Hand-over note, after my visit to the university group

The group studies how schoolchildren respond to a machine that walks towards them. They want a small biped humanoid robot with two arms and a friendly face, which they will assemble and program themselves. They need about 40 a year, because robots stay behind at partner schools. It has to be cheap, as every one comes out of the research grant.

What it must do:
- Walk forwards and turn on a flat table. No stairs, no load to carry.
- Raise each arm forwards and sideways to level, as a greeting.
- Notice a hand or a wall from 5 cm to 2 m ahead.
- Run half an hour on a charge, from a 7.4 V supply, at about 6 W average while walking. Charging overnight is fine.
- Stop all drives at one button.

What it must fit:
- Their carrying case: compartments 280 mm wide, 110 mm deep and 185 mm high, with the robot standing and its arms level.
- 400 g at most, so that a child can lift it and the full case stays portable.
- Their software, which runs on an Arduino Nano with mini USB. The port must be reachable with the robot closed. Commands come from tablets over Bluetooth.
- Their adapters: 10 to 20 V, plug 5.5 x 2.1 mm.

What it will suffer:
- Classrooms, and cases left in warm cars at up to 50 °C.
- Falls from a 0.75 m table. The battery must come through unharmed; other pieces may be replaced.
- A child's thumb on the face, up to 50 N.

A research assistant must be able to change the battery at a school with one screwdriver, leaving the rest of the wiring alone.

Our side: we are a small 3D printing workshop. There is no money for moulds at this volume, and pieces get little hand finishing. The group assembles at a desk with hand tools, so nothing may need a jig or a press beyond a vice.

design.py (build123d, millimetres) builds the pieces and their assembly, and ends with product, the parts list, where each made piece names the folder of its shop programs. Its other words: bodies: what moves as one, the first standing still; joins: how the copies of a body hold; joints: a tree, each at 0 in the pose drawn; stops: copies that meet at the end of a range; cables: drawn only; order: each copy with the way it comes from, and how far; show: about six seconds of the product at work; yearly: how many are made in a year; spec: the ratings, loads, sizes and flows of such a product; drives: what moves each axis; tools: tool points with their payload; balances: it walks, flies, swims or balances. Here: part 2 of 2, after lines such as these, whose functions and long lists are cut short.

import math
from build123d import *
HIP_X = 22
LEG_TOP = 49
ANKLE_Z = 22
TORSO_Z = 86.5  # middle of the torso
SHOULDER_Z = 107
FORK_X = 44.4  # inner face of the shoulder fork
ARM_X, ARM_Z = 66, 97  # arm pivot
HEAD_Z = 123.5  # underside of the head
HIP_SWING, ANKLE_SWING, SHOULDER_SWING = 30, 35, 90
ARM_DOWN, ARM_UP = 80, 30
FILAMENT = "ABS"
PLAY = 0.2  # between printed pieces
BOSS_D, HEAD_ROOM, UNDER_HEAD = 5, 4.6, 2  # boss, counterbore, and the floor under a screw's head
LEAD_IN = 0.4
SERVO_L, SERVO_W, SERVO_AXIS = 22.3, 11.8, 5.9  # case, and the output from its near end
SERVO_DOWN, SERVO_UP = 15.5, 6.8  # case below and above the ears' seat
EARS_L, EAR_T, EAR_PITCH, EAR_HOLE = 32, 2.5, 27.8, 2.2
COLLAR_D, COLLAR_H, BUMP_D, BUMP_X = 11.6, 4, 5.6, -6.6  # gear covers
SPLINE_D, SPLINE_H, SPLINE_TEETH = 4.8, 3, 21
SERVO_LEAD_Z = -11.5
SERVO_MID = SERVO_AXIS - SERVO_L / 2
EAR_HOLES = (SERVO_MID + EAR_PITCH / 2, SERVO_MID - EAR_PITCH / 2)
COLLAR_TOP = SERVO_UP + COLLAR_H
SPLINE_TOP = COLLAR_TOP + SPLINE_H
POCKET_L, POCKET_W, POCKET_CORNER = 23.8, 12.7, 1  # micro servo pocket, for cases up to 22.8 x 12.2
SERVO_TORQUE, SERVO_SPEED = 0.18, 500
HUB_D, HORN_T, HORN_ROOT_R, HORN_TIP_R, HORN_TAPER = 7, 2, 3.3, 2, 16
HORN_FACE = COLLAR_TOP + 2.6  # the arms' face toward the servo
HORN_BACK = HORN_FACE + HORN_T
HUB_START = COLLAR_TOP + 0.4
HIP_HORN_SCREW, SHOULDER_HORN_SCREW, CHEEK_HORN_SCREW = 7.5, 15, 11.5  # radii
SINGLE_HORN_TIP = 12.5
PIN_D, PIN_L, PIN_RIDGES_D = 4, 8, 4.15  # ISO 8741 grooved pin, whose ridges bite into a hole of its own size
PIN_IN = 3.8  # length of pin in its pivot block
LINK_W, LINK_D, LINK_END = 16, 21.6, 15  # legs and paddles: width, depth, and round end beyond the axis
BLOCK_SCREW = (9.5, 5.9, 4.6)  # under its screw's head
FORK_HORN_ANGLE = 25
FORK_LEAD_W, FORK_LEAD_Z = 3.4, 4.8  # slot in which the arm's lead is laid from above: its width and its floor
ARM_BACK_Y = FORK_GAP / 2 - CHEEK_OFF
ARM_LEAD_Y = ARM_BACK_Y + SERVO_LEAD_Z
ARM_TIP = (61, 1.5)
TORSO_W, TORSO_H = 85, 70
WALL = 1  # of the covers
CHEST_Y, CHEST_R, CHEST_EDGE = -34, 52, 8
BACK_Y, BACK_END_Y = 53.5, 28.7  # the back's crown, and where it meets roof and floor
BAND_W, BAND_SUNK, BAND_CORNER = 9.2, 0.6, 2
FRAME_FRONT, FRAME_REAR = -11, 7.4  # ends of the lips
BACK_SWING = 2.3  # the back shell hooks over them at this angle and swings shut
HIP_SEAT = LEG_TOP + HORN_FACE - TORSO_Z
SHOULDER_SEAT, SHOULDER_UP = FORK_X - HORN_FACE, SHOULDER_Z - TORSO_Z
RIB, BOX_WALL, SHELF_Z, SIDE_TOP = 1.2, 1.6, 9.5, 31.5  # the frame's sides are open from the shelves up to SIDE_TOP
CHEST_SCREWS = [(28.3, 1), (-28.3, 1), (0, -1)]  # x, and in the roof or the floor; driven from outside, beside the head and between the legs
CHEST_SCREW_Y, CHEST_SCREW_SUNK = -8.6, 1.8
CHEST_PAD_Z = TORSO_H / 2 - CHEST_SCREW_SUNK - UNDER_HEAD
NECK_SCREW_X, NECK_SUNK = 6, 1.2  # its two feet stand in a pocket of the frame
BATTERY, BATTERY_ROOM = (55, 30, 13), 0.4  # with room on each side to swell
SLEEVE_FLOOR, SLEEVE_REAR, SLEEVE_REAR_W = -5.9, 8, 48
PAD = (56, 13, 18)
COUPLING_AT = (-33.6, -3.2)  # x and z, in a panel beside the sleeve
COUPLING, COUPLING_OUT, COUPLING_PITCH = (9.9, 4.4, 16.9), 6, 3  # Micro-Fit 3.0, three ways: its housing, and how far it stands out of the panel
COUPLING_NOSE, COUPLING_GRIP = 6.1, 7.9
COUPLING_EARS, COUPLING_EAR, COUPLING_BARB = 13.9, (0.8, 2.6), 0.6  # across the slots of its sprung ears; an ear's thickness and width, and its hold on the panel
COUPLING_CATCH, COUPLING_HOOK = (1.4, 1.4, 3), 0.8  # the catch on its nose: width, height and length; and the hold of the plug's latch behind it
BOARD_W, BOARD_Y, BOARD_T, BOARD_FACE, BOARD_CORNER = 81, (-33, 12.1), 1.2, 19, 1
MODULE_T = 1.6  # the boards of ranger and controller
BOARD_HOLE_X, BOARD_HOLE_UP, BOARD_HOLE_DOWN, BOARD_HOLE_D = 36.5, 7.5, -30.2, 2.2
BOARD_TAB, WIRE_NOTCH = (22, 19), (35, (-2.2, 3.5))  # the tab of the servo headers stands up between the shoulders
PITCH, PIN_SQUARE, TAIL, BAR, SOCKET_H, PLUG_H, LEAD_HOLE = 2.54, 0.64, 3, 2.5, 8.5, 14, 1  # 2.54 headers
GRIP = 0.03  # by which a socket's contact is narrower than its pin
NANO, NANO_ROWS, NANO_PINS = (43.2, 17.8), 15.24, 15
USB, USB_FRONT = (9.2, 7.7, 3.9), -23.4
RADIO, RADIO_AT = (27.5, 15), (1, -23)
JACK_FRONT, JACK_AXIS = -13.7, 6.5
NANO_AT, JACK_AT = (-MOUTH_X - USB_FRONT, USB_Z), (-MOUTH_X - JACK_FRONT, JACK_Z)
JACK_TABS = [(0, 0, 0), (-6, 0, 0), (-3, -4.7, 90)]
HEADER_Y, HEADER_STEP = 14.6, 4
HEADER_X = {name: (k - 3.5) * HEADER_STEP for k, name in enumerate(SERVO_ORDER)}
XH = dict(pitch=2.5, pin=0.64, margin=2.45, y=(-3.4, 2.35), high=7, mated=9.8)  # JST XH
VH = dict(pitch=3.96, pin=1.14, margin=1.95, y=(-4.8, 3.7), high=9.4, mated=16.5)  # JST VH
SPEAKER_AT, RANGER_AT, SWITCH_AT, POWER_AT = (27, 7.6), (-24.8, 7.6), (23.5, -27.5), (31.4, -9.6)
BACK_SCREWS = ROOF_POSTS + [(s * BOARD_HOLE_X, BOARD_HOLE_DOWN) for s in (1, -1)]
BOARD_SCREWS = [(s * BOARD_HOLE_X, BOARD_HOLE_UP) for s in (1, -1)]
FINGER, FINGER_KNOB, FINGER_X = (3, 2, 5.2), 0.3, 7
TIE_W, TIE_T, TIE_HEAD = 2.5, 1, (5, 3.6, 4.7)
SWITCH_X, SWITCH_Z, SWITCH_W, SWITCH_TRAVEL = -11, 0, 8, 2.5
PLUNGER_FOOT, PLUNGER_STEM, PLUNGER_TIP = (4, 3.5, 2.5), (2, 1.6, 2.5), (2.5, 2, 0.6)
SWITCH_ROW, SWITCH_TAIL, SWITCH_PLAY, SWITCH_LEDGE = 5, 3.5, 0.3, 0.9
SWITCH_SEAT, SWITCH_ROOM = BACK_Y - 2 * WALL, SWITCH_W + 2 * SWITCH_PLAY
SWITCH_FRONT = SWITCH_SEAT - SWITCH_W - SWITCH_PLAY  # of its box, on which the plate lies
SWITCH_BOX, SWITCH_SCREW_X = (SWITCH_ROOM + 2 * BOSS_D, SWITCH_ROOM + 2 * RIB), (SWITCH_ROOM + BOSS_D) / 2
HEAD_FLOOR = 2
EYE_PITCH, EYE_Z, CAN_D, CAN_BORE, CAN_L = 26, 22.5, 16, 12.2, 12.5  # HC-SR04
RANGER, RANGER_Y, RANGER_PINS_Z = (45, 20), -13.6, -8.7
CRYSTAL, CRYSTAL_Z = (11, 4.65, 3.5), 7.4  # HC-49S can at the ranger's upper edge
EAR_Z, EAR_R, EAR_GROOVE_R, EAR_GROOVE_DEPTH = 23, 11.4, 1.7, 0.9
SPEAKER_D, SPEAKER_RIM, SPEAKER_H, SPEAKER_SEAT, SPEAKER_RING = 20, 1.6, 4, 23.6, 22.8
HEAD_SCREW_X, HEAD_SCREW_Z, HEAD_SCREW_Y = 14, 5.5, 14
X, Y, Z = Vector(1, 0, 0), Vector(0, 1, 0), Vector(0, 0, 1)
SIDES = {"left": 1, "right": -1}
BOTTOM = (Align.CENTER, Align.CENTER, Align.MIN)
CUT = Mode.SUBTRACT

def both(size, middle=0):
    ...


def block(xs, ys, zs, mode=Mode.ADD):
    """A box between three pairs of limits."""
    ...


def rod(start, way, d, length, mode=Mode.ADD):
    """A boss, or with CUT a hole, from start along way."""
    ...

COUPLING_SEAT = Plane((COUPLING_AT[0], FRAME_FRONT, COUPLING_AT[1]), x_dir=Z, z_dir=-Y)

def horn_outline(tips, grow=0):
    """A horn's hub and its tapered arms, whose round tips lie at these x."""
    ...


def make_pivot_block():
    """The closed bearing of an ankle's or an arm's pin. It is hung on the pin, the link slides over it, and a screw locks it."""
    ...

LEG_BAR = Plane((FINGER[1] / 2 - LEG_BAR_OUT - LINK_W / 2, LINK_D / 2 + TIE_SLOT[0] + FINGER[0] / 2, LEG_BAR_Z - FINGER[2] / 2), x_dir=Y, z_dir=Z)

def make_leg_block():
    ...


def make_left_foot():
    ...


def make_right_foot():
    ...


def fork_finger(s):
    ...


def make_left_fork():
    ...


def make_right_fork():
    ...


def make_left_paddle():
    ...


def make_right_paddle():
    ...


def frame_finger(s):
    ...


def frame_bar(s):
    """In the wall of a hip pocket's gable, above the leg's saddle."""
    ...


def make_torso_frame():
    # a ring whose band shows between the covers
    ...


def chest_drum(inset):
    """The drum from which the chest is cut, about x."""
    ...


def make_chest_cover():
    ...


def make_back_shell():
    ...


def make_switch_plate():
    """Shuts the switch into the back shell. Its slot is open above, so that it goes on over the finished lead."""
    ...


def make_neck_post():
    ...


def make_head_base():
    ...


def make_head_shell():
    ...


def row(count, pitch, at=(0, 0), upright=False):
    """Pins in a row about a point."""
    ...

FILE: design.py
NANO_SOCKETS = [(NANO_AT[0], NANO_AT[1] + s * NANO_ROWS / 2) for s in (1, -1)]
BOARD_HOLES = [(s * BOARD_HOLE_X, y) for s in (1, -1) for y in (BOARD_HOLE_UP, BOARD_HOLE_DOWN)]
BOARD_OUTLINE = [(-BOARD_W / 2, BOARD_Y[0]), (BOARD_W / 2, BOARD_Y[0]),
                 (BOARD_W / 2, WIRE_NOTCH[1][0]), (WIRE_NOTCH[0], WIRE_NOTCH[1][0]), (WIRE_NOTCH[0], WIRE_NOTCH[1][1]), (BOARD_W / 2, WIRE_NOTCH[1][1]), (BOARD_W / 2, BOARD_Y[1]),
                 (BOARD_TAB[0], BOARD_Y[1]), BOARD_TAB, (-BOARD_TAB[0], BOARD_TAB[1]), (-BOARD_TAB[0], BOARD_Y[1]), (-BOARD_W / 2, BOARD_Y[1])]


def board_outline():
    with BuildSketch() as outline:
        Polygon(*BOARD_OUTLINE, align=None)
        fillet(outline.vertices(), BOARD_CORNER)
    return outline.sketch


def make_carrier_board():
    leads = [p for at in NANO_SOCKETS for p in row(NANO_PINS, PITCH, at)] + row(4, PITCH, RADIO_AT, True)
    leads += [p for x in HEADER_X.values() for p in row(3, PITCH, (x, HEADER_Y), True)]
    leads += [p for count, at in ((2, SPEAKER_AT), (2, SWITCH_AT), (4, RANGER_AT)) for p in row(count, XH["pitch"], at)]
    with BuildPart() as board:
        extrude(board_outline(), amount=BOARD_T)
        with BuildSketch():
            for places, d in ((BOARD_HOLES, BOARD_HOLE_D), (leads, LEAD_HOLE), (row(3, VH["pitch"], POWER_AT), 1.7)):
                with Locations(*places):
                    Circle(d / 2)
            for x, y, turn in JACK_TABS:
                with Locations((JACK_AT[0] + x, JACK_AT[1] + y)):
                    SlotOverall(3, 1, rotation=90 - turn)
        extrude(amount=BOARD_T, mode=CUT)
    return board.part


# ======== Bought: servos, horns and fasteners
def make_servo_case():
    with BuildPart() as case:
        with BuildSketch(Plane.XY.offset(-SERVO_DOWN)):
            with Locations((SERVO_MID, 0)):
                RectangleRounded(SERVO_L, SERVO_W, 0.6)
        extrude(amount=SERVO_DOWN + SERVO_UP)
        chamfer(case.edges().group_by(Axis.Z)[0], LEAD_IN)
        with BuildSketch():
            with Locations((SERVO_MID, 0)):
                RectangleRounded(EARS_L, SERVO_W, 1)
            with Locations(*[(x, 0) for x in EAR_HOLES]):
                Circle(EAR_HOLE / 2, mode=CUT)
        extrude(amount=EAR_T)
        rod((0, 0, SERVO_UP), Z, COLLAR_D, COLLAR_H)
        rod((BUMP_X, 0, SERVO_UP), Z, BUMP_D, COLLAR_H)
        rod((0, 0, COLLAR_TOP), -Z, SPLINE_D + 0.1, COLLAR_H, CUT)
    return case.part


def spline_section():
    """The servo's 21-tooth spline."""
    with BuildSketch() as section:
        Polygon(*[Vector(SPLINE_D / 2 - 0.25 * (k % 2), 0).rotate(Axis.Z, 180 * k / SPLINE_TEETH) for k in range(2 * SPLINE_TEETH)], align=None)
    return section.sketch


def make_servo_output():
    with BuildPart() as output:
        rod((0, 0, SERVO_UP), Z, SPLINE_D, COLLAR_H)
        extrude(Plane.XY.offset(COLLAR_TOP) * spline_section(), amount=SPLINE_H)
        rod((0, 0, SPLINE_TOP), -Z, 2, 5, CUT)
    return output.part


def horn(tips, screws, trimmed=None):
    with BuildPart() as part:
        extrude(Plane.XY.offset(HORN_FACE) * horn_outline(tips), amount=HORN_T)
        rod((0, 0, HUB_START), Z, HUB_D, HORN_FACE - HUB_START)
        if trimmed:
            block(both(trimmed), both(trimmed), (0, HORN_BACK), Mode.INTERSECT)
        extrude(spline_section(), amount=SPLINE_TOP, mode=CUT)
        rod((0, 0, 0), Z, EAR_HOLE, HORN_BACK, CUT)
        for x in screws:
            rod((x, 0, 0), Z, 1.7, HORN_BACK, CUT)
    return part.part


def make_hip_horn():
    return horn([HORN_TAPER, -HORN_TAPER], [HIP_HORN_SCREW, -HIP_HORN_SCREW], LINK_D)


def make_shoulder_horn():
    return horn([HORN_TAPER, -HORN_TAPER], [SHOULDER_HORN_SCREW, -SHOULDER_HORN_SCREW])


def make_single_horn():
    return horn([SINGLE_HORN_TIP], [CHEEK_HORN_SCREW])


def pan_screw(d, length, head_d, head_h, point, tip_d):
    with BuildPart() as screw:
        with BuildSketch(Plane.XZ):
            with BuildLine():
                Polyline((0.32 * head_d, head_h), (0, head_h), (0, -length), (tip_d / 2, -length), (d / 2, point - length), (d / 2, 0), (head_d / 2, 0), (head_d / 2, head_h / 2))
                TangentArc((head_d / 2, head_h / 2), (0.32 * head_d, head_h), tangent=(-0.15, 1))
            make_face()
        revolve(axis=Axis.Z)
        for size in ((d, d / 4), (d / 4, d)):
            block(both(size[0]), both(size[1]), (0.4 * head_h, head_h), CUT)
    return screw.part


def make_screw():
    return pan_screw(2, 8, 3.8, 1.66, 1.6, 0.4)


def make_neck_screw():
    return pan_screw(2, 12, 3.8, 1.66, 1.6, 0.4)


def make_horn_screw():
    return pan_screw(1.6, 6, 3, 1.33, 1.28, 0.3)


def make_centre_screw():
    return pan_screw(2, 5, 4, 1.6, 0.24, 1.5)


def make_pivot_pin():
    with BuildPart() as pin:
        Cylinder(PIN_D / 2, PIN_L, align=BOTTOM)
        chamfer(pin.edges().filter_by(GeomType.CIRCLE), LEAD_IN)
        with BuildSketch(Plane.XY.offset(PIN_L / 2 + 1)):  # the ridges that its three grooves throw up
            with PolarLocations(PIN_RIDGES_D / 2 - LEAD_IN, 3):
                Circle(LEAD_IN)
        extrude(amount=PIN_L / 2 - 2)
    return pin.part


def make_cable_tie():
    """Drawn shut round a finger and a lead that run along z, its head at +y."""
    with BuildPart() as tie:
        with BuildSketch():
            RectangleRounded(FINGER[0] + 2 * TIE_T, FINGER[0] + 2 * TIE_T, TIE_T)
            Rectangle(FINGER[0], FINGER[0], mode=CUT)
        extrude(amount=TIE_W / 2, both=True)
        block(both(TIE_HEAD[0]), (FINGER[0] / 2, FINGER[0] / 2 + TIE_HEAD[1]), both(TIE_HEAD[2]))
        block(both(FINGER[0]), (FINGER[0] / 2 + TIE_T, FINGER[0] / 2 + TIE_HEAD[1]), both(TIE_W + PLAY), CUT)  # the pawl's room
    return tie.part


# ======== Bought: electrics. What stands on a board has the board's top at z = 0
def pins(places, zs, side=PIN_SQUARE, mode=Mode.ADD):
    with Locations(*[(x, y, zs[0]) for x, y in places]):
        Box(side, side, zs[1] - zs[0], align=BOTTOM, mode=mode)


def make_battery():
    with BuildPart() as pack:
        Box(*BATTERY)
        fillet(pack.edges(), 1.5)
    return pack.part


def make_battery_pad():
    """As it is stuck into the chest's curve, before the battery squeezes it."""
    with BuildPart() as pad:
        block(both(PAD[0]), (CHEST_Y, CHEST_Y + WALL + PAD[1]), both(PAD[2], BATTERY_AT[2]))
        add(chest_drum(WALL), mode=Mode.INTERSECT)
    return pad.part


def make_coupling_socket():
    """The panel's front is z = 0; the housing goes through from behind, catch first, until its ears spring out."""
    wide, thick, long = COUPLING
    with BuildPart() as socket:
        block(both(wide), both(thick), (COUPLING_OUT - long, COUPLING_OUT))
        block(both(COUPLING_EARS + 2 * COUPLING_BARB), both(thick), (-BOX_WALL - RIB, -BOX_WALL))  # stops
        with BuildSketch(Plane.XZ):  # ears, rooted at the nose
            slot, tail = COUPLING_EARS / 2, LEAD_IN - BOX_WALL
            out, inner = slot - PLAY / 2, slot - PLAY / 2 - COUPLING_EAR[0]
            Polygon((wide / 2, COUPLING_OUT), (wide / 2, COUPLING_OUT - 2), (inner, 1), (inner, tail), (out, tail), (out, 0), (slot + COUPLING_BARB, 0), align=None)
            mirror(about=Plane.YZ)
        extrude(amount=COUPLING_EAR[1] / 2, both=True)
        with BuildSketch(Plane.YZ):  # catch
            heel = COUPLING_OUT - COUPLING_CATCH[2]
            Polygon((thick / 2, COUPLING_OUT), (thick / 2, heel), (thick / 2 + COUPLING_CATCH[1], heel), align=None)
        extrude(amount=COUPLING_CATCH[0] / 2, both=True)
        block(both(wide - 1.2), both(thick - 1.2), (COUPLING_OUT - COUPLING_NOSE, COUPLING_OUT), CUT)
        pins(row(3, COUPLING_PITCH), (COUPLING_OUT - COUPLING_NOSE, COUPLING_OUT - 1))
    return socket.part


def make_coupling_plug():
    """On the battery's lead; it goes in one way round only, and its latch hooks behind the socket's catch."""
    wide, thick, _ = COUPLING
    crest, heel = thick / 2 + COUPLING_CATCH[1], COUPLING_OUT - COUPLING_CATCH[2] - PLAY / 2
    with BuildPart() as plug:
        block(both(wide), both(thick), (COUPLING_OUT, COUPLING_OUT + COUPLING_GRIP))
        block(both(wide - 1.3), both(thick - 1.3), (COUPLING_OUT - COUPLING_NOSE, COUPLING_OUT))
        block(both(3), (thick / 2, thick / 2 + 1.5), both(1, COUPLING_OUT + 2))  # latch
        block(both(3), (thick / 2 + 1.5, thick / 2 + 2.5), (heel - 1.5, COUPLING_OUT + COUPLING_GRIP))
        with BuildSketch(Plane.YZ):  # its hook
            Polygon((thick / 2 + 1.5, heel), (crest - COUPLING_HOOK, heel), (thick / 2 + 1.5, heel - 1.5), align=None)
        extrude(amount=1.5, both=True)
        pins(row(3, COUPLING_PITCH), (COUPLING_OUT - COUPLING_NOSE, COUPLING_OUT), PIN_SQUARE - GRIP, CUT)
    return plug.part


def header_holes(places, zs):
    for x, y in places:
        rod((x, y, zs[0]), Z, LEAD_HOLE, zs[1] - zs[0], CUT)


def make_ranger_board():
    with BuildPart() as board:
        block(both(RANGER[0]), both(RANGER[1]), (-MODULE_T, 0))
        for x in (-12, 0, 12):  # chips
            block(both(8.7, x), both(3.9, 2), (-MODULE_T - 1.5, -MODULE_T))
        with BuildSketch():
            with Locations((0, CRYSTAL_Z)):
                SlotOverall(*CRYSTAL[:2])
        extrude(amount=CRYSTAL[2])
        header_holes(row(4, PITCH, (0, RANGER_PINS_Z)), (-MODULE_T, 0))
    return board.part


def make_ranger_can():
    with BuildPart() as can:
        Cylinder(CAN_D / 2, CAN_L, align=BOTTOM)
        rod((0, 0, 1.5), Z, CAN_BORE, CAN_L, CUT)
        fillet(can.edges().group_by(Axis.Z)[-1].sort_by(SortBy.RADIUS)[-1], 0.6)
    return can.part


def make_speaker():
    """Its rim lies on z = 0, and it sounds toward +z."""
    rim = SPEAKER_D / 2 - SPEAKER_RIM
    with BuildPart() as speaker:
        with BuildSketch(Plane.XZ):
            Polygon((0, -SPEAKER_H), (5, -SPEAKER_H), (5, -2.5), (7.7, -2.5), (rim, -1), (SPEAKER_D / 2, -1), (SPEAKER_D / 2, 0), (rim, 0), (rim, -0.3), (3.6, -1.2), (0, -0.4), align=None)
        revolve(axis=Axis.Z)
        block(both(4), (-7, -5.3), (-3.1, -2.5))  # terminals
    return speaker.part


def make_switch_body():
    with BuildPart() as body:
        Box(SWITCH_W, SWITCH_W, SWITCH_W, align=BOTTOM)
        chamfer(body.edges().group_by(Axis.Z)[-1], 0.3)
        block(both(PLUNGER_FOOT[0] + 0.2), both(PLUNGER_FOOT[1] + 0.2), (SWITCH_W - 1, SWITCH_W), CUT)
        block(both(PLUNGER_FOOT[0] + 1.2), both(PLUNGER_FOOT[1] + 1.2), (SWITCH_W - 1.75 - SWITCH_TRAVEL, SWITCH_W - 0.75), CUT)
        pins([p for y in both(SWITCH_ROW) for p in row(3, PITCH, (0, y))], (-SWITCH_TAIL, 0), 0.5)
    return body.part


def make_switch_plunger():
    with BuildPart() as plunger:
        block(both(PLUNGER_FOOT[0] + 1), both(PLUNGER_FOOT[1] + 1), (SWITCH_W - 1.75, SWITCH_W - 0.75))
        low, top = SWITCH_W - 0.75, SWITCH_W
        for w, d, h in (PLUNGER_FOOT, PLUNGER_STEM, PLUNGER_TIP):
            top += h
            block(both(w), both(d), (low, top))
            low = top
    return plunger.part


def socket_strip(count):
    with BuildPart() as strip:
        Box(count * PITCH, PITCH, SOCKET_H, align=BOTTOM)
        pins(row(count, PITCH), (-TAIL, 0))
        pins(row(count, PITCH), (BAR - 0.5, SOCKET_H), PIN_SQUARE - GRIP, CUT)
    return strip.part


def make_controller_socket():
    return socket_strip(NANO_PINS)


def make_radio_socket():
    return socket_strip(4)


def make_controller():
    """Arduino Nano, about the middle of its pins; z = 0 is the top of its sockets."""
    top = BAR + MODULE_T
    with BuildPart() as nano:
        block(both(NANO[0]), both(NANO[1]), (BAR, top))
        for y in both(NANO_ROWS):
            block(both(NANO_PINS * PITCH), both(PITCH, y), (0, BAR))
            pins(row(NANO_PINS, PITCH, (0, y)), (BAR - SOCKET_H, top + 1))
        with Locations(Location((-4, 0, top), (0, 0, 45))):
            Box(7, 7, 1.2, align=BOTTOM)  # processor
        block((5, 8.5), both(6), (top, top + 2))  # reset button
    return nano.part


def make_controller_usb():
    top = BAR + MODULE_T
    with BuildPart() as usb:
        block((USB_FRONT, USB_FRONT + USB[0]), both(USB[1]), (top, top + USB[2]))
        block((USB_FRONT, USB_FRONT + 6), both(USB[1] - 0.8), (top + 0.4, top + USB[2] - 0.4), CUT)
        block((USB_FRONT + 1, USB_FRONT + 6), both(5), (top + 1.8, top + 2.8))
    return usb.part


def make_radio():
    """Its pins lie along x at the origin; z = 0 is the top of its socket."""
    with BuildPart() as radio:
        block(both(RADIO[1]), (-1.8, RADIO[0] - 1.8), (BAR, BAR + 1.2))
        header_holes(row(4, PITCH), (BAR, BAR + 1.2))
        block(both(RADIO[1] - 1), (5, RADIO[0] - 2.5), (BAR - 0.8, BAR))  # the radio proper
        block(both(5), (8, 13), (BAR - 1.7, BAR - 0.8))
    return radio.part


def make_charging_jack():
    """5.5 x 2.1 barrel socket; its mouth faces -x."""
    with BuildPart() as jack:
        block((JACK_FRONT, JACK_FRONT + 3.5), both(9), (0, 11))
        block((JACK_FRONT, 0.8), both(9), (0, JACK_AXIS))
        rod((JACK_FRONT, 0, JACK_AXIS), X, 8, 0.8 - JACK_FRONT)
        rod((JACK_FRONT, 0, JACK_AXIS), X, 6.4, 9.5, CUT)
        rod((JACK_FRONT + 1, 0, JACK_AXIS), X, 2, 9)
        for x, y, turn in JACK_TABS:
            with Locations(Location((x, y, -TAIL), (0, 0, turn))):
                Box(0.5, 2.4, 2 * TAIL, align=BOTTOM)
    return jack.part


def pin_header(count):
    with BuildPart() as header:
        Box(count * PITCH, PITCH, BAR, align=BOTTOM)
        pins(row(count, PITCH), (-TAIL, SOCKET_H))
    return header.part


def make_servo_header():
    return pin_header(3)


def make_radio_header():
    return pin_header(4)


def make_servo_plug():
    """The JR plug that a servo comes with has no key. Its plus is the middle pin, so that turned round it does no harm: a resistor guards the signal."""
    with BuildPart() as plug:
        Box(3 * PITCH + 0.2, PITCH, PLUG_H, align=BOTTOM)
        chamfer(plug.edges().filter_by(Axis.Z).group_by(Axis.Y)[-1], 0.5)
        pins(row(3, PITCH), (0, SOCKET_H - 2), PIN_SQUARE - GRIP, CUT)
    return plug.part


def keyed_socket(count, pitch, pin, margin, y, high, mated):
    long = (count - 1) * pitch + 2 * margin
    with BuildPart() as socket:
        block(both(long), y, (0, high))
        block(both(long - 1.6), (y[0] + 0.8, y[1] - 0.8), (2, high), CUT)
        block(both(1.6), (y[0], y[0] + 0.8), (2, high), CUT)  # keyway
        pins(row(count, pitch), (-TAIL, high - 0.5), pin)
    return socket.part


def keyed_plug(count, pitch, pin, margin, y, high, mated):
    long = (count - 1) * pitch + 2 * margin
    with BuildPart() as plug:
        block(both(long - 1.7), (y[0] + 0.85, y[1] - 0.85), (2, mated))
        block(both(1.4), (y[0], y[0] + 0.85), (2.5, mated))  # key
        block(both(long), (y[0] + 0.85, y[1] - 0.85), (mated - 1, mated))  # grip
        pins(row(count, pitch), (2, high), pin - GRIP, CUT)
    return plug.part


def make_two_pin_socket():
    return keyed_socket(2, **XH)


def make_two_pin_plug():
    return keyed_plug(2, **XH)


def make_four_pin_socket():
    return keyed_socket(4, **XH)


def make_four_pin_plug():
    return keyed_plug(4, **XH)


def make_battery_socket():
    return keyed_socket(3, **VH)


def make_battery_plug():
    return keyed_plug(3, **VH)


# ======== Places
def seat(origin, way, x_dir=None):
    return Location(Plane(origin, x_dir=x_dir, z_dir=way))


def on_board(at, z=0, turn=0):
    return BOARD * Location((at[0], at[1], BOARD_T + z), (0, 0, turn))


TORSO, HEAD = Pos(0, 0, TORSO_Z), Pos(0, 0, HEAD_Z)
BOARD = seat((0, BOARD_FACE - BOARD_T, TORSO_Z), Y, -X)
RANGER_PLACE = seat((0, RANGER_Y, HEAD_Z + EYE_Z), -Y, X)
RANGER_SOCKET = RANGER_PLACE * Pos(0, RANGER_PINS_Z, -MODULE_T) * Rot(180, 0, 0)
BATTERY_AT = (0, SLEEVE_REAR - BATTERY[1] / 2, SLEEVE_FLOOR + BATTERY_ROOM + BATTERY[2] / 2)
SPEAKER_PLACE = seat((SPEAKER_SEAT, 0, HEAD_Z + EAR_Z), X, -Y)  # terminals up, so that its wires pass over the gusset
SWITCH_PLACE = seat((SWITCH_X, SWITCH_SEAT - SWITCH_W, TORSO_Z + SWITCH_Z), Y, X)
JOINTS = [(f"{side} {kind}", kind, s) for kind in ("hip", "shoulder", "ankle", "arm") for side, s in SIDES.items()]


def servo_place(kind, s):
    return {"hip": seat((s * HIP_X, 0, LEG_TOP + HORN_FACE), -Z, s * X), "shoulder": seat((s * SHOULDER_SEAT, 0, SHOULDER_Z), s * X, -Y),
            "ankle": seat((s * HIP_X, LINK_D / 2, ANKLE_Z), Y, -Z), "arm": seat((s * ARM_X, ARM_BACK_Y, ARM_Z), Y, -s * X)}[kind]


def horn_place(kind, s):
    return servo_place(kind, s) * Rot(0, 0, {"hip": 90, "arm": s * FORK_HORN_ANGLE}.get(kind, 0))


def horn_screw_places(kind, s):
    if kind in ("ankle", "arm"):
        return [horn_place(kind, s) * Pos(CHEEK_HORN_SCREW, 0, HORN_BACK)]
    return [horn_place(kind, s) * Pos(x, 0, HORN_FACE) * Rot(180, 0, 0) for x in both(2 * (HIP_HORN_SCREW if kind == "hip" else SHOULDER_HORN_SCREW))]


def block_screw_place(kind, s):
    """From the leg's right side, and from the paddle's top."""
    side = s if kind == "arm" else 1
    return servo_place(kind, s) * seat((BLOCK_SCREW[0], side * BLOCK_SCREW[1], BLOCK_SCREW[2] - LINK_D), side * Y)


def tie_place(root, turn):
    return root.location * Pos(0, (FINGER[0] - FINGER[1]) / 2, FINGER[2] / 2) * Rot(0, 0, turn)


if __name__ == "__main__":
    case, output, screw, horn_screw, centre_screw, pin = make_servo_case(), make_servo_output(), make_screw(), make_horn_screw(), make_centre_screw(), make_pivot_pin()
    leg, hip_horn, shoulder_horn, single_horn, can = make_leg_block(), make_hip_horn(), make_shoulder_horn(), make_single_horn(), make_ranger_can()
    neck_screw, tie, pivot, socket_4, plug_4 = make_neck_screw(), make_cable_tie(), make_pivot_block(), make_four_pin_socket(), make_four_pin_plug()
    header, plug, strip, socket_2, plug_2 = make_servo_header(), make_servo_plug(), make_controller_socket(), make_two_pin_socket(), make_two_pin_plug()
    assembly = Compound(children=[
        TORSO * make_torso_frame(),  # Torso frame-1
        TORSO * make_chest_cover(),  # Chest cover-1
        TORSO * make_back_shell(),  # Back shell-1
        HEAD * make_neck_post(),  # Neck post-1
        HEAD * make_head_base(),  # Head base-1
        HEAD * make_head_shell(),  # Head shell-1
        *[Pos(s * HIP_X, 0, ANKLE_Z) * leg for s in (1, -1)],  # Leg block
        Pos(HIP_X, 0, 0) * make_left_foot(),  # Left foot-1
        Pos(-HIP_X, 0, 0) * make_right_foot(),  # Right foot-1
        Pos(FORK_X, 0, SHOULDER_Z) * make_left_fork(),  # Left fork-1
        Pos(-FORK_X, 0, SHOULDER_Z) * make_right_fork(),  # Right fork-1
        Pos(ARM_X, 0, ARM_Z) * make_left_paddle(),  # Left paddle-1
        Pos(-ARM_X, 0, ARM_Z) * make_right_paddle(),  # Right paddle-1
        *[servo_place(kind, s) * Pos(0, 0, -LINK_D) * pivot for _, kind, s in JOINTS[4:]],  # Pivot block
        BOARD * make_carrier_board(),  # Carrier board-1
        *[servo_place(kind, s) * case for _, kind, s in JOINTS],  # Servo case
        *[horn_place(kind, s) * output for _, kind, s in JOINTS],  # Servo output
        *[horn_place("hip", s) * hip_horn for s in (1, -1)],  # Hip horn
        *[horn_place("shoulder", s) * shoulder_horn for s in (1, -1)],  # Shoulder horn
        *[horn_place(kind, s) * single_horn for _, kind, s in JOINTS[4:]],  # Single horn
        *[horn_place(kind, s) * Pos(0, 0, HORN_BACK) * centre_screw for _, kind, s in JOINTS],  # Centre screw
        *[place * horn_screw for _, kind, s in JOINTS for place in horn_screw_places(kind, s)],  # Horn screw
        *[servo_place(kind, s) * Pos(x, 0, EAR_T) * screw for _, kind, s in JOINTS for x in EAR_HOLES],  # Ear screw
        *[servo_place(kind, s) * seat((0, 0, PIN_IN - LINK_D), -Z) * pin for _, kind, s in JOINTS[4:]],  # Pivot pin
        *[block_screw_place(kind, s) * screw for _, kind, s in JOINTS[4:]],  # Pivot screw
        *[Pos(s * NECK_SCREW_X, 0, HEAD_Z + HEAD_FLOOR) * neck_screw for s in (1, -1)],  # Neck screw
        *[seat((s * HEAD_SCREW_X, HEAD_SCREW_Y + UNDER_HEAD, HEAD_Z + HEAD_SCREW_Z), Y) * screw for s in (1, -1)],  # Head screw
        *[TORSO * seat((x, CHEST_SCREW_Y, up * (CHEST_PAD_Z + UNDER_HEAD)), up * Z) * screw for x, up in CHEST_SCREWS],  # Chest screw
        *[seat((x, BOARD_FACE, TORSO_Z + z), Y) * screw for x, z in BOARD_SCREWS],  # Board screw
        *[seat((x, BOARD_FACE + UNDER_HEAD, TORSO_Z + z), Y) * screw for x, z in BACK_SCREWS],  # Back screw
        *[TORSO * seat((SWITCH_X + s * SWITCH_SCREW_X, SWITCH_FRONT - UNDER_HEAD, SWITCH_Z), -Y) * screw for s in (1, -1)],  # Switch screw
        TORSO * Pos(BATTERY_AT) * make_battery(),  # Battery-1
        TORSO * make_battery_pad(),  # Battery pad-1
        TORSO * COUPLING_SEAT.location * make_coupling_socket(),  # Coupling socket-1
        TORSO * COUPLING_SEAT.location * make_coupling_plug(),  # Coupling plug-1
        *[Pos(s * FORK_X, 0, SHOULDER_Z) * tie_place(fork_finger(s), 0) * tie for s in (1, -1)],  # Cable tie
        *[TORSO * tie_place(frame_finger(s), 180) * tie for s in (1, -1)],  # Cable tie
        *[Pos(s * HIP_X, 0, ANKLE_Z) * tie_place(LEG_BAR, -90) * tie for s in (1, -1)],  # Cable tie
        *[TORSO * tie_place(frame_bar(s), 0) * tie for s in (1, -1)],  # Cable tie
        RANGER_PLACE * make_ranger_board(),  # Ranger board-1
        *[RANGER_PLACE * Pos(x, 0, 0) * can for x in both(EYE_PITCH)],  # Ranger can
        SPEAKER_PLACE * make_speaker(),  # Speaker-1
        SWITCH_PLACE * make_switch_body(),  # Switch body-1
        SWITCH_PLACE * make_switch_plunger(),  # Switch plunger-1
        TORSO * seat((SWITCH_X, SWITCH_FRONT, SWITCH_Z), -Y, X) * make_switch_plate(),  # Switch plate-1
        *[on_board(at) * strip for at in NANO_SOCKETS],  # Controller socket
        on_board(NANO_AT, SOCKET_H) * make_controller(),  # Controller-1
        on_board(NANO_AT, SOCKET_H) * make_controller_usb(),  # Controller USB socket-1
        on_board(RADIO_AT, 0, 90) * make_radio_socket(),  # Radio socket-1
        on_board(RADIO_AT, SOCKET_H, 90) * make_radio(),  # Radio module-1
        on_board(RADIO_AT, SOCKET_H + BAR, 90) * Rot(180, 0, 0) * make_radio_header(),  # Radio header-1
        on_board(JACK_AT) * make_charging_jack(),  # Charging jack-1
        *[on_board((x, HEADER_Y), 0, 90) * header for x in HEADER_X.values()],  # Servo header
        *[on_board((x, HEADER_Y), BAR, 90) * plug for x in HEADER_X.values()],  # Servo plug
        *[on_board(at) * socket_2 for at in (SPEAKER_AT, SWITCH_AT)],  # Two-pin socket
        *[on_board(at) * plug_2 for at in (SPEAKER_AT, SWITCH_AT)],  # Two-pin plug
        *[place * socket_4 for place in (on_board(RANGER_AT), RANGER_SOCKET)],  # Four-pin socket

        *[place * plug_4 for place in (on_board(RANGER_AT), RANGER_SOCKET)],  # Four-pin plug
        on_board(POWER_AT, 0, 180) * make_battery_socket(),  # Battery socket-1
        on_board(POWER_AT, 0, 180) * make_battery_plug(),  # Battery plug-1
    ])


# ======== Product
def printed(folder, finish="white plastic"):
    return {"folder": folder, "material": FILAMENT, "finish": finish}


def bought(name, material, finish, grams):
    return {"bought": name, "material": material, "finish": finish, "grams": grams}


def copies(piece, *numbers):
    return [f"{piece}-{n}" for n in numbers]


SERVO = "hobby servo micro 12 g, metal gears 320:1, potentiometer, 4.8 to 6 V, 0.18 N m, 0.6 A at stall"
RANGER_NAME = "ultrasonic ranger HC-SR04, sold without header, 5 V 15 mA"
NANO_NAME = "controller module Arduino Nano v3, 7 to 12 V"
SWITCH_NAME = "latching push switch 8 x 8, long plunger, 30 V 0.1 A"
PIECES = {
    "Torso frame": printed("torso_frame", "#c4c4c4 plastic"),
    "Chest cover": printed("chest_cover"),
    "Back shell": printed("back_shell"),
    "Neck post": printed("neck_post", "#5f6f76 plastic"),
    "Head base": printed("head_base", "#55656b plastic"),
    "Head shell": printed("head_shell"),
    "Leg block": printed("leg_block"),
    "Left foot": printed("left_foot"),
    "Right foot": printed("right_foot"),
    "Left fork": printed("left_fork"),
    "Right fork": printed("right_fork"),
    "Left paddle": printed("left_paddle"),
    "Right paddle": printed("right_paddle"),
    "Pivot block": printed("pivot_block"),
    "Switch plate": printed("switch_plate"),
    "Carrier board": {"folder": "carrier_board", "material": "FR4", "finish": "green"},
    "Servo case": bought(SERVO, "pa6, glass-filled", "black plastic", 11.2),
    "Servo output": bought(SERVO, "brass", "brass", 0.7) | {"threads": [{"male": False, "d": 2, "pitch": 0.4, "from": [0, 0, SPLINE_TOP], "to": [0, 0, SPLINE_TOP - 5]}]},
    # The horns come with the servos. By hand their screw holes are opened to 1.7 and the hips' tips are cut off; their other holes are left out
    "Hip horn": bought("double horn for a 21-tooth spline, tips trimmed", "pa6", "black plastic", 0.3),
    "Shoulder horn": bought("double horn for a 21-tooth spline", "pa6", "black plastic", 0.45),
    "Single horn": bought("single horn for a 21-tooth spline", "pa6", "black plastic", 0.25),
    "Centre screw": {"bought": "ISO7045 M2x5"},
    "Horn screw": {"bought": "TAPPING 1.6x6"},
    "Neck screw": {"bought": "TAPPING 2x12"},
    **{f"{use} screw": {"bought": "TAPPING 2x8"} for use in ("Ear", "Head", "Pivot", "Chest", "Board", "Back", "Switch")},
    "Pivot pin": bought("grooved dowel ISO 8741, 4 x 8, grooved over half its length", "steel", "zinc steel", 0.8),
    "Cable tie": bought("cable tie 2.5 x 100, nylon, 80 N", "pa66", "white plastic", 0.3) | {"flexible": True},
    "Battery pad": bought("self-adhesive closed-cell polyethylene foam block 56 x 18 x 13, 30 kg/m3, 45 kPa at 25%", "foam", "black foam", 0.4),
    "Battery": bought("lithium polymer battery 2S 7.4 V 0.9 Ah 20C, with protection board, balancer and thermistor", "lithium polymer", "#2456a8 plastic", 45),
    "Coupling socket": bought("Micro-Fit 3.0 panel housing 43640-0300 with its contacts, 5 A", "pa66", "black plastic", 0.9),
    "Coupling plug": bought("Micro-Fit 3.0 latching housing 43645-0300 with its contacts, 5 A", "pa66", "black plastic", 0.7),
    "Ranger board": bought(RANGER_NAME, "FR4", "#1f5fae plastic", 4.5),
    "Ranger can": bought(RANGER_NAME, "aluminium", "#eeeeee paint", 2),
    "Speaker": bought("film-cone speaker 20 mm, 32 ohm, 0.25 W, with a 200 mm lead to a JST XH plug", "zinc steel", "zinc steel", 2.5),
    "Switch body": bought(SWITCH_NAME, "pa66", "black plastic", 0.8),
    "Switch plunger": bought(SWITCH_NAME, "pom", "#55c8d8 plastic", 0.1),
    "Controller socket": bought("socket strip 15-way, 2.54 mm pitch, 3 A", "pbt", "black plastic", 1.1),
    "Controller": bought(NANO_NAME, "FR4", "#1f5fae plastic", 5.5),
    "Controller USB socket": bought(NANO_NAME, "steel", "nickel", 0.7),
    "Radio socket": bought("socket strip 4-way, 2.54 mm pitch, 3 A", "pbt", "black plastic", 0.3),
    "Radio module": bought("Bluetooth serial module JDY-31 on its base, sold without header, 3.6 to 6 V 8 mA", "FR4", "#1f5fae plastic", 2),
    "Radio header": bought("pin header 1x4, 2.54 mm pitch, straight, 3 A", "brass", "black plastic", 0.24),
    "Charging jack": bought("barrel jack DC-005, 5.5 x 2.1, 24 V 2.5 A", "pbt", "black plastic", 1.6),
    "Servo header": bought("pin header 1x3, 2.54 mm pitch, straight, 3 A", "brass", "black plastic", 0.18),
    "Servo plug": bought("lead plug JR 1x3, 2.54 mm pitch, 3 A", "pa66", "black plastic", 0.35),
    "Two-pin socket": bought("JST XH header B2B-XH-A, 3 A", "pa66", "#eee8d5 plastic", 0.25),
    "Two-pin plug": bought("JST XH plug XHP-2, 3 A", "pa66", "#eee8d5 plastic", 0.2),
    "Four-pin socket": bought("JST XH header B4B-XH-A, 3 A", "pa66", "#eee8d5 plastic", 0.45),
    "Four-pin plug": bought("JST XH plug XHP-4, 3 A", "pa66", "#eee8d5 plastic", 0.4),
    "Battery socket": bought("JST VH header B3P-VH-B, 10 A", "pa66", "#eee8d5 plastic", 0.9),
    "Battery plug": bought("JST VH plug VHR-3N, 10 A", "pa66", "#eee8d5 plastic", 1),
}


# Servos are numbered as in JOINTS: hips 1 and 2, shoulders 3 and 4, ankles 5 and 6, arms 7 and 8, the left one first.
def servo(n):
    return [f"Servo case-{n}", f"Servo output-{n}"]


def ear_screws(n):
    return copies("Ear screw", 2 * n - 1, 2 * n)


BODIES, HINGES, JOINS, LIMB_STEPS = {"torso": ["Torso frame-1"]}, [], [], []
for k, (side, s) in enumerate(SIDES.items(), 1):
    hip, shoulder, ankle, arm = k, k + 2, k + 4, k + 6
    leg_block, foot, fork, paddle = f"Leg block-{k}", *(f"{side.title()} {piece}-1" for piece in ("foot", "fork", "paddle"))
    BODIES[f"{side} leg"] = [leg_block, f"Servo output-{hip}", f"Hip horn-{k}", f"Centre screw-{hip}", *copies("Horn screw", 2 * hip - 1, 2 * hip), f"Servo case-{ankle}", *ear_screws(ankle),
                             f"Pivot block-{k}", f"Pivot screw-{k}", f"Cable tie-{k + 4}"]
    BODIES[f"{side} foot"] = [foot, f"Servo output-{ankle}", f"Single horn-{k}", f"Centre screw-{ankle}", f"Horn screw-{ankle + 4}", f"Pivot pin-{k}"]
    BODIES[f"{side} fork"] = [fork, f"Servo output-{shoulder}", f"Shoulder horn-{k}", f"Centre screw-{shoulder}", *copies("Horn screw", 2 * shoulder - 1, 2 * shoulder),
                              f"Servo output-{arm}", f"Single horn-{k + 2}", f"Centre screw-{arm}", f"Horn screw-{arm + 4}", f"Pivot pin-{k + 2}", f"Cable tie-{k}"]
    BODIES[f"{side} paddle"] = [paddle, f"Servo case-{arm}", *ear_screws(arm), f"Pivot block-{k + 2}", f"Pivot screw-{k + 2}"]
    # The ranges are the controller's; for hips and ankles its paired limits hold as well.
    HINGES += [
        {"name": f"{side} hip", "type": "hinge", "on": "torso", "moves": f"{side} leg", "at": [s * HIP_X, 0, LEG_TOP], "axis": [0, 0, 1], "range": [-HIP_SWING, HIP_SWING]},
        {"name": f"{side} ankle", "type": "hinge", "on": f"{side} leg", "moves": f"{side} foot", "at": [s * HIP_X, 0, ANKLE_Z], "axis": [0, 1, 0], "range": [-ANKLE_SWING, ANKLE_SWING]},
        {"name": f"{side} shoulder", "type": "hinge", "on": "torso", "moves": f"{side} fork", "at": [s * FORK_X, 0, SHOULDER_Z], "axis": [1, 0, 0], "range": [-SHOULDER_SWING, SHOULDER_SWING]},
        {"name": f"{side} arm", "type": "hinge", "on": f"{side} fork", "moves": f"{side} paddle", "at": [s * ARM_X, 0, ARM_Z], "axis": [0, -s, 0], "range": [-ARM_DOWN, ARM_UP]},
    ]
    JOINS += [[f"Pivot pin-{k}", foot, "press"], [f"Pivot pin-{k + 2}", fork, "press"], [f"Cable tie-{k}", fork, "tie"], [f"Cable tie-{k + 2}", "Torso frame-1", "tie"],
              [f"Cable tie-{k + 4}", leg_block, "tie"], [f"Cable tie-{k + 6}", "Torso frame-1", "tie"]]
    LIMB_STEPS += [
        {"put": servo(hip), "from": -Z, "travel": 35},
        {"put": ear_screws(hip), "from": -Z, "travel": 25},
        {"put": servo(shoulder), "from": s * X, "travel": 35},
        {"put": ear_screws(shoulder), "from": s * X, "travel": 25},
        {"group": f"{side} leg", "steps": [{"put": [leg_block]}, {"put": [f"Hip horn-{k}"], "from": Z, "travel": 10}, {"put": copies("Horn screw", 2 * hip - 1, 2 * hip), "from": Z, "travel": 10}]},
        {"put": [f"@{side} leg"], "from": -Z, "travel": 15},
        {"put": [f"Centre screw-{hip}"], "from": -Z, "travel": 50},
        {"put": servo(ankle), "from": Y, "travel": 30},
        {"put": ear_screws(ankle), "from": Y, "travel": 20},
        {"group": f"{side} foot", "steps": [{"put": [foot]}, {"put": [f"Pivot pin-{k}"], "from": Y, "travel": 50}, {"put": [f"Pivot block-{k}"], "path": [[0, 8, 0], [0, 0, 30]]}]},
        {"put": [f"@{side} foot"], "from": -Z, "travel": 30},
        {"put": [f"Pivot screw-{k}"], "from": -X, "travel": 20},
        {"put": [f"Single horn-{k}"], "from": Y, "travel": 15},
        {"put": [f"Centre screw-{ankle}", f"Horn screw-{ankle + 4}"], "from": Y, "travel": 15},
        {"group": f"{side} fork", "steps": [{"put": [fork]}, {"put": [f"Pivot pin-{k + 2}"], "from": Y, "travel": 50}, {"put": [f"Shoulder horn-{k}"], "from": -s * X, "travel": 10},
                                            {"put": copies("Horn screw", 2 * shoulder - 1, 2 * shoulder), "from": -s * X, "travel": 10}]},
        {"put": [f"@{side} fork"], "from": s * X, "travel": 15},
        {"put": [f"Centre screw-{shoulder}"], "from": s * X, "travel": 40},
        {"group": f"{side} paddle", "steps": [{"put": [paddle]}, {"put": servo(arm), "from": Y, "travel": 30}, {"put": ear_screws(arm), "from": Y, "travel": 20}]},
        {"put": [f"Pivot block-{k + 2}"], "path": [[0, 8, 0], [s * 30, 0, 0]]},
        {"put": [f"@{side} paddle"], "from": s * X, "travel": 35},
        {"put": [f"Pivot screw-{k + 2}"], "from": Z, "travel": 25},
        {"put": [f"Single horn-{k + 2}"], "from": Y, "travel": 15},
        {"put": [f"Centre screw-{arm}", f"Horn screw-{arm + 4}"], "from": Y, "travel": 15},
    ]
BODIES["plunger"] = ["Switch plunger-1"]

HEADERS, PLUGS = (copies(piece, *range(1, 9)) for piece in ("Servo header", "Servo plug"))
KEYED = ["Two-pin {}-1", "Two-pin {}-2", "Four-pin {}-1", "Battery {}-1"]
SOLDERED = HEADERS + [name.format("socket") for name in KEYED] + ["Controller socket-1", "Controller socket-2", "Radio socket-1", "Charging jack-1"]
JOINS += [[part, "Carrier board-1", "solder"] for part in SOLDERED] + [[part, "Ranger board-1", "solder"] for part in (*copies("Ranger can", 1, 2), "Four-pin socket-2")]
# Plugs and modules are held by their spring contacts and pull off by hand
JOINS += [[plug, header, "press"] for plug, header in zip(PLUGS, HEADERS)] + [[name.format("plug"), name.format("socket"), "press"] for name in (*KEYED, "Four-pin {}-2")]
JOINS += [["Controller-1", "Controller socket-1", "press"], ["Controller-1", "Controller socket-2", "press"], ["Radio header-1", "Radio module-1", "solder"], ["Radio header-1", "Radio socket-1", "press"],
          ["Speaker-1", "Head shell-1", "glue"], ["Battery pad-1", "Chest cover-1", "glue"], ["Coupling socket-1", "Torso frame-1", "snap"], ["Coupling plug-1", "Coupling socket-1", "snap"]]

BACK_WAY = Y.rotate(Axis.Z, -BACK_SWING)
ORDER = [
    {"put": ["Torso frame-1"]},
    {"put": ["Neck post-1"], "from": Z, "travel": 10},
    {"put": ["Head base-1"], "from": Z, "travel": 10},
    {"put": copies("Neck screw", 1, 2), "from": Z, "travel": 40},
    {"group": "ranger", "steps": [
        {"put": ["Ranger board-1", "Ranger can-1", "Ranger can-2"]},
        {"put": ["Four-pin socket-2"], "from": Y, "travel": 10},
        {"put": ["Four-pin plug-2"], "from": Y, "travel": 15}]},
    {"group": "head", "steps": [
        {"put": ["Head shell-1"]},
        {"put": ["@ranger"], "path": [[0, 13, 0], [0, 0, -40]]},
        {"put": ["Speaker-1"], "path": [[-8, 0, 0], [0, 0, -40]]}]},
    # All leads are finished beforehand. The head's two drop through the neck, plug first; a plug is listed where it goes into its socket
    {"put": ["@head"], "from": Z, "travel": 40},
    {"put": copies("Head screw", 1, 2), "from": Y, "travel": 20},
    *LIMB_STEPS,
    # An arm's lead is laid from above into its fork's slot, and from the front into the open frame. An ankle's is drawn snug and tied to
    # its leg, then to the frame with the hip turned to where the lead is longest; these ties are threaded before the servos go in.
    # The legs' plugs go up under the guard.
    {"put": copies("Cable tie", *range(1, 9)), "in_place": "tied"},
    {"put": ["Coupling socket-1"], "from": Y, "travel": 40},
    {"group": "radio", "steps": [{"put": ["Radio module-1"]}, {"put": ["Radio header-1"], "from": -Y, "travel": 10}]},
    {"group": "board", "steps": [
        {"put": ["Carrier board-1"]},
        {"put": SOLDERED, "from": Y, "travel": 15},
        {"put": ["Controller-1", "Controller USB socket-1"], "from": Y, "travel": 15},
        {"put": ["@radio"], "from": Y, "travel": 15}]},
    {"put": ["@board"], "from": Y, "travel": 30},
    {"put": copies("Board screw", 1, 2), "from": Y, "travel": 30},
    # The switch is shut into the back shell first. Its lead lets the shell stand off behind while its plug goes on; plug and switch are listed apart
    {"group": "back", "steps": [
        {"put": ["Back shell-1"]},
        {"put": ["Switch body-1", "Switch plunger-1"], "from": -Y, "travel": 30},
        {"put": ["Switch plate-1"], "from": -Y, "travel": 20},
        {"put": copies("Switch screw", 1, 2), "from": -Y, "travel": 20}]},
    {"put": PLUGS + [name.format("plug") for name in KEYED], "from": Y, "travel": 25},
    {"put": ["@back"], "turn": {"at": [TORSO_W / 2, BAND_W / 2, TORSO_Z], "axis": [0, 0, -1], "angle": BACK_SWING}, "from": BACK_WAY, "travel": 50},
    {"put": copies("Back screw", 1, 2, 3, 4), "from": Y, "travel": 40},
    # The battery goes in last, and is changed by the chest's three screws alone.
    {"put": ["Battery-1"], "from": -Y, "travel": 35},
    {"put": ["Coupling plug-1"], "from": -Y, "travel": 20},
    {"group": "chest", "steps": [{"put": ["Chest cover-1"]}, {"put": ["Battery pad-1"], "from": Y, "travel": 35}]},
    {"put": ["@chest"], "from": -Y, "travel": 40},
    {"put": copies("Chest screw", 1, 2), "from": Z, "travel": 20},
    {"put": ["Chest screw-3"], "from": -Z, "travel": 20},
]


def wire(d, colour, bodies, points):
    """One core that runs straight between points, and bends round each at over three diameters."""
    ways = [(b - a).normalized() for a, b in zip(points, points[1:])]
    through = [(bodies[0], points[0], ways[0])]
    for body, point, before, after in zip(bodies[1:], points[1:], ways, ways[1:]):
        cut = max(3.2 * d * math.tan(math.radians(before.get_angle(after)) / 2), d / 2)
        through += [(body, point - before * cut, before), (body, point + after * cut, after)]
    through.append((bodies[-1], points[-1], ways[-1]))
    return {"d": d, "finish": f"{colour} plastic", "through": [[body, [round(v, 2) for v in point], [round(v, 3) for v in way]] for body, point, way in through]}


def lead(d, colours, wide, *corners):
    """Cores that start side by side along wide, and twist between corners (body, x, y, z) so as to take each one flat. At a tie, a corner also says how they lie."""
    bodies, points, sides = [corner[0] for corner in corners], [Vector(corner[1:4]) for corner in corners], [wide]
    for a, b, c, corner in zip(points, points[1:], points[2:], corners[1:]):
        axis = corner[4] if corner[4:] else (b - a).cross(c - b).normalized()
        sides.append(axis if axis.dot(sides[-1]) >= 0 else -axis)
    sides.append(sides[-1])
    return [wire(d, colour, bodies, [point + side * shift for point, side in zip(points, sides)]) for colour, (shift, _) in zip(colours, row(len(colours), d))]


def inside(*points):
    """Corners that are fast to the torso, with z from its middle."""
    return [("torso", x, y, TORSO_Z + z, *lie) for x, y, z, *lie in points]


def through_tie(body, place, bar):
    """The corners below and above a tie, which holds a lead flat on its bar."""
    middle = place.position + bar.from_local_coords((0, FINGER[0] / 2, FINGER[2] / 2))
    return [(body, middle.X, middle.Y, middle.Z + up, bar.x_dir) for up in both(TIE_RUN)]


def into_plug(at, height, z_from):
    """The last bend of a lead, behind its plug on the board."""
    x, y = -at[0], BOARD_FACE + height
    return inside((x, y + 4.5, z_from), (x, y + 4.5, at[1]), (x, y, at[1]))


FLAT, WIRE, POWER_WIRE = 0.9, 1, 1.6  # 28 AWG in the flat leads; 26 and 20 AWG
SERVO_WIRES, RANGER_WIRES = ["#6b4226", "red", "#f08a24"], ["red", "#e8c820", "#2a9a48", "black"]
OVER_BOARD, DUCT_Y, DUCT_X = 22.5, 10.6, {"ankle": 4.2, "hip": 8.4}  # the legs' leads rise along the battery's sleeve, under the guard, and cross the board's top edge
TIE_RUN, ANKLE_BOW = 12, {"left": 21, "right": 18}  # between the corners on the two sides of a tie, and how far back an ankle's lead bows
# Each servo's lead is 180 long; what it has to spare lies coiled behind the board and is left out
CABLES = []
for side, s in SIDES.items():
    leg, paddle, fork, x0 = f"{side} leg", f"{side} paddle", f"{side} fork", s * HIP_X
    hip_lead, shoulder_lead, ankle_lead = HIP_SEAT - SERVO_LEAD_Z, s * (SHOULDER_SEAT + SERVO_LEAD_Z), LINK_D / 2 + SERVO_LEAD_Z
    on_finger, under_finger = FORK_LEAD_Z + 0.5, SHOULDER_UP + POCKET_W / 2 - 0.5
    x = {kind: -HEADER_X[f"{side} {kind}"] for kind in ("hip", "ankle", "shoulder", "arm")}
    saddle_x, gable_x = x0 + LEG_BAR.origin.X - FINGER[0] / 2, frame_bar(s).origin.X
    runs = {
        "hip": inside((s * (HIP_X + SERVO_AXIS), 0, hip_lead), (s * 33, 0, hip_lead + 0.5), (s * 33, DUCT_Y, hip_lead + 0.5), (s * DUCT_X["hip"], DUCT_Y, 3, X), (s * DUCT_X["hip"], DUCT_Y, OVER_BOARD)),
        "shoulder": inside((shoulder_lead, -SERVO_AXIS, SHOULDER_UP), (shoulder_lead, -11, SHOULDER_UP), (s * 11.5, -11, OVER_BOARD)),
        # The ankle's lead lies close on its leg up to the first tie. Only the 42 between the ties move, in a bow behind the leg: the hip's range takes 3 of it on the left, 1 on the right.
        "ankle": [(leg, x0, ankle_lead, ANKLE_Z - SERVO_AXIS), (leg, x0, ankle_lead, 9.7), (leg, x0, 7, 9.7), (leg, saddle_x, 7, 9.7)] + through_tie(leg, Pos(x0, 0, ANKLE_Z), LEG_BAR)
        + inside((saddle_x, ANKLE_BOW[side], -49, X), ((saddle_x + gable_x) / 2, 12.5, -36.5, X)) + through_tie("torso", TORSO, frame_bar(s))
        + inside((s * DUCT_X["ankle"], DUCT_Y, -1.5, X), (s * DUCT_X["ankle"], DUCT_Y, OVER_BOARD)),
        # The arm's lead leaves the paddle at the top, and is tied on the fork and again in the frame. Before the first tie its cores are parted, 26 long
        # for a way of 13 to 19 over the arm's range. Between the ties it lies in a bow in the chest, with 30 to spare for the shoulder's 11.
        "arm": [(paddle, s * (ARM_X - out), ARM_LEAD_Y, ARM_Z + up) for out, up in ((SERVO_AXIS, 0), (10.4, 0), (10.4, 7))]
        + [(fork, s * (FORK_X + out), ARM_LEAD_Y, SHOULDER_Z + up) for out, up in ((17.6, 0.5), (17.6, on_finger), (1.6, on_finger), (-5.4, on_finger + 1))]
        + inside((s * 38, -21, under_finger - 4), (s * 24, -23, 12), (s * FINGER_X, -16, 20), (s * FINGER_X, 6, under_finger), (s * FINGER_X, 16, under_finger), (s * FINGER_X, 22, 24.5)),
    }
    for kind, run in runs.items():
        CABLES += lead(FLAT, SERVO_WIRES, servo_place(kind, s).y_axis.direction, *run, *into_plug((-x[kind], HEADER_Y), BAR + PLUG_H, OVER_BOARD))
# The head's leads and the switch's each lie in a loop, so that head shell and back shell come off far enough to reach a plug.
# The speaker stays on its lead, whose plug is pulled at the board and drawn up through the neck.
ranger_end, ranger_z = RANGER_Y + MODULE_T + XH["mated"], HEAD_Z + EYE_Z + RANGER_PINS_Z - TORSO_Z
CABLES += lead(FLAT, RANGER_WIRES, X, *inside((0, ranger_end, ranger_z), (0, 12, ranger_z), (0, 12, 69), (-11, 2, 69), (-11, 2, 45), (0, 2, 45), (0, 2, 20.6), (0, 24, 20.6), (18, 25, 20.6)),
               *into_plug(RANGER_AT, XH["mated"], 16))
for s, colour in ((1, ["red"]), (-1, ["black"])):
    speaker_z, neck_x, loop_x = HEAD_Z + EAR_Z + 6.2 - TORSO_Z, 0.8 * s, 10 + s
    switch_x, switch_z = SWITCH_X - (1 + s) * PITCH / 2, SWITCH_Z + SWITCH_ROW / 2
    CABLES += [
        *lead(WIRE, colour, Y, *inside((SPEAKER_SEAT - 3.1, s, speaker_z), (loop_x, s, speaker_z), (loop_x, s, 73.5), (loop_x, 11, 73.5), (loop_x, 11, 48), (neck_x, -1.9, 44), (neck_x, -1.9, 24.8), (neck_x, 24 + s, 24.8), (-19, 26 + s, 24.8)),
              *into_plug((SPEAKER_AT[0] - s * XH["pitch"] / 2, SPEAKER_AT[1]), XH["mated"], 18)),
        *lead(WIRE, colour, X, *inside((switch_x, SWITCH_SEAT - SWITCH_W - SWITCH_TAIL, switch_z), (switch_x, 24, switch_z), (switch_x, 24, -22), (switch_x, 35 + s, -22), (switch_x, 35 + s, -8), (switch_x - 8, 35 + s, -8)),
              *into_plug((SWITCH_AT[0] + s * XH["pitch"] / 2, SWITCH_AT[1]), XH["mated"], -21)),
    ]
# Plus, minus and thermistor: from the battery in a loop to its coupling, and on through the board's notch.
for k, colour in ((1, "red"), (0, "black"), (-1, "#e8c820")):
    (x, z), step_x, pole = COUPLING_AT, k * (POWER_WIRE + 0.1), k * COUPLING_PITCH
    front, rear, over = FRAME_FRONT - COUPLING_OUT - COUPLING_GRIP, FRAME_FRONT - COUPLING_OUT + COUPLING[2], BOARD_FACE + VH["mated"] + 7
    pack_y, notch_z, pin_x = -16 + step_x, sum(WIRE_NOTCH[1]) / 2 + step_x, -POWER_AT[0] - k * VH["pitch"]
    CABLES += [
        *lead(POWER_WIRE, [colour], Z, *inside((-BATTERY[0] / 2, pack_y, 5), (x - step_x - 1.4, pack_y, 5), (x - step_x - 1.4, pack_y, 17), (x - step_x, front - 3.5, 17), (x - step_x, front - 6, z + pole), (x, front, z + pole))),
        *lead(POWER_WIRE, [colour], Z, *inside((x, rear, z + pole), (x, rear + 3, z + pole), (-37.5, 13, notch_z), (-37.5, over, notch_z), (pin_x, over, POWER_AT[1]), (pin_x, over - 7, POWER_AT[1]))),
    ]

LEAN, ARM_SWAY = 16, 1.8  # the standing ankle's roll, and the shoulders' swing per degree of the hips


def step(side, hips):
    s, other = SIDES[side], "right" if side == "left" else "left"
    return [{"move": {f"{side} ankle": s * ANKLE_SWING, f"{other} ankle": s * LEAN}, "seconds": 0.5},
            {"move": {f"{side} ankle": s * LEAN, "left hip": hips, "right hip": hips, "left shoulder": ARM_SWAY * hips, "right shoulder": -ARM_SWAY * hips}, "seconds": 0.7},
            {"move": {"left ankle": 0, "right ankle": 0}, "seconds": 0.5}]


product = {
    "name": "Small biped humanoid robot",
    "yearly": 40,
    "pieces": PIECES,
    "bodies": BODIES,
    "joins": JOINS,
    "joints": HINGES + [{"name": "power button", "type": "slide", "on": "torso", "moves": "plunger", "at": [SWITCH_X, BACK_Y, TORSO_Z + SWITCH_Z], "axis": [0, -1, 0], "range": [0, SWITCH_TRAVEL]}],
    "stops": [{"joint": "power button", "at": end, "between": ["Switch plunger-1", "Switch body-1"]} for end in (0, SWITCH_TRAVEL)],
    # peak: stall; rated: a third of it, as such a servo bears in steady use
    "drives": [{"joint": name, "by": servo(n), "rated": round(SERVO_TORQUE / 3, 3), "peak": SERVO_TORQUE, "speed": SERVO_SPEED, "brake": False} for n, (name, _, _) in enumerate(JOINTS, 1)],
    "tools": [{"on": f"{side.title()} paddle-1", "at": [s * (ARM_X + ARM_TIP[0]), ARM_BACK_Y - LINK_D / 2, ARM_Z + ARM_TIP[1]], "payload_kg": 0} for side, s in SIDES.items()],
    "balances": True,
    # Battery rail: 2S pack, 6.6 to 8.4 V, 4.1 A at most, by 20 AWG wires, a latching coupling behind the chest and a VH plug to the carrier;
    #   6.3 A fuse, then the main transistor. The latching switch (two wires, XH plug) feeds a comparator, which holds that transistor on.
    #   Under 6.6 V, or with an adapter in the jack, it takes everything off the pack, controller too, and latches: only a new press of the switch starts the robot.
    #   The switch is the stop: it cuts all drives.
    # Charging: any adapter of 10 to 20 V, 0.5 A, in the jack; 0.75 A resettable fuse, suppressor and reverse diode, then a step-down 2S charger:
    #   0.45 A to 8.4 V, ended by its timer, and only from 0 to 50 C at the pack's thermistor (the third wire). Its lamp glows through the wall at the jack.
    # Servo rail: 5 V, 5 A from the carrier's step-down converter, with 1000 uF. The controller reads the pack, sounds a warning from 6.9 V down, and has
    #   the converter's enable pin. Each of the eight servos (0.6 A at stall, driver and potentiometer inside) has a flat three-wire lead to its own
    #   header, with a resettable fuse (holds 1.1 A, trips at 2.2) and 1 kilohm in the signal. The speaker hangs on this rail by 47 ohm and a transistor,
    #   with two wires through the neck.
    # Logic rail: 5 V, 0.05 A from the controller's regulator: radio in its socket, ranger by a flat four-wire lead through the neck, with an XH plug
    #   at each end. There are no brakes and no fans.
    "cables": CABLES,
    "order": ORDER,
    "show": [
        {"move": {"left arm": -60, "right arm": -60}, "seconds": 0.4},
        *step("left", 25), *step("right", -25), *step("left", 0),
        {"move": {"left shoulder": -80, "left arm": 25}, "seconds": 0.5},
        {"move": {"left arm": -30, "right arm": 25}, "seconds": 0.4},
        {"move": {"left shoulder": 0, "left arm": 0, "right arm": 0}, "seconds": 0.5},
    ],
    "spec": {"size": [254, None, 166], "grams": 310, "volts": 7.4, "watts": 6, "run_hours": 0.5},
}
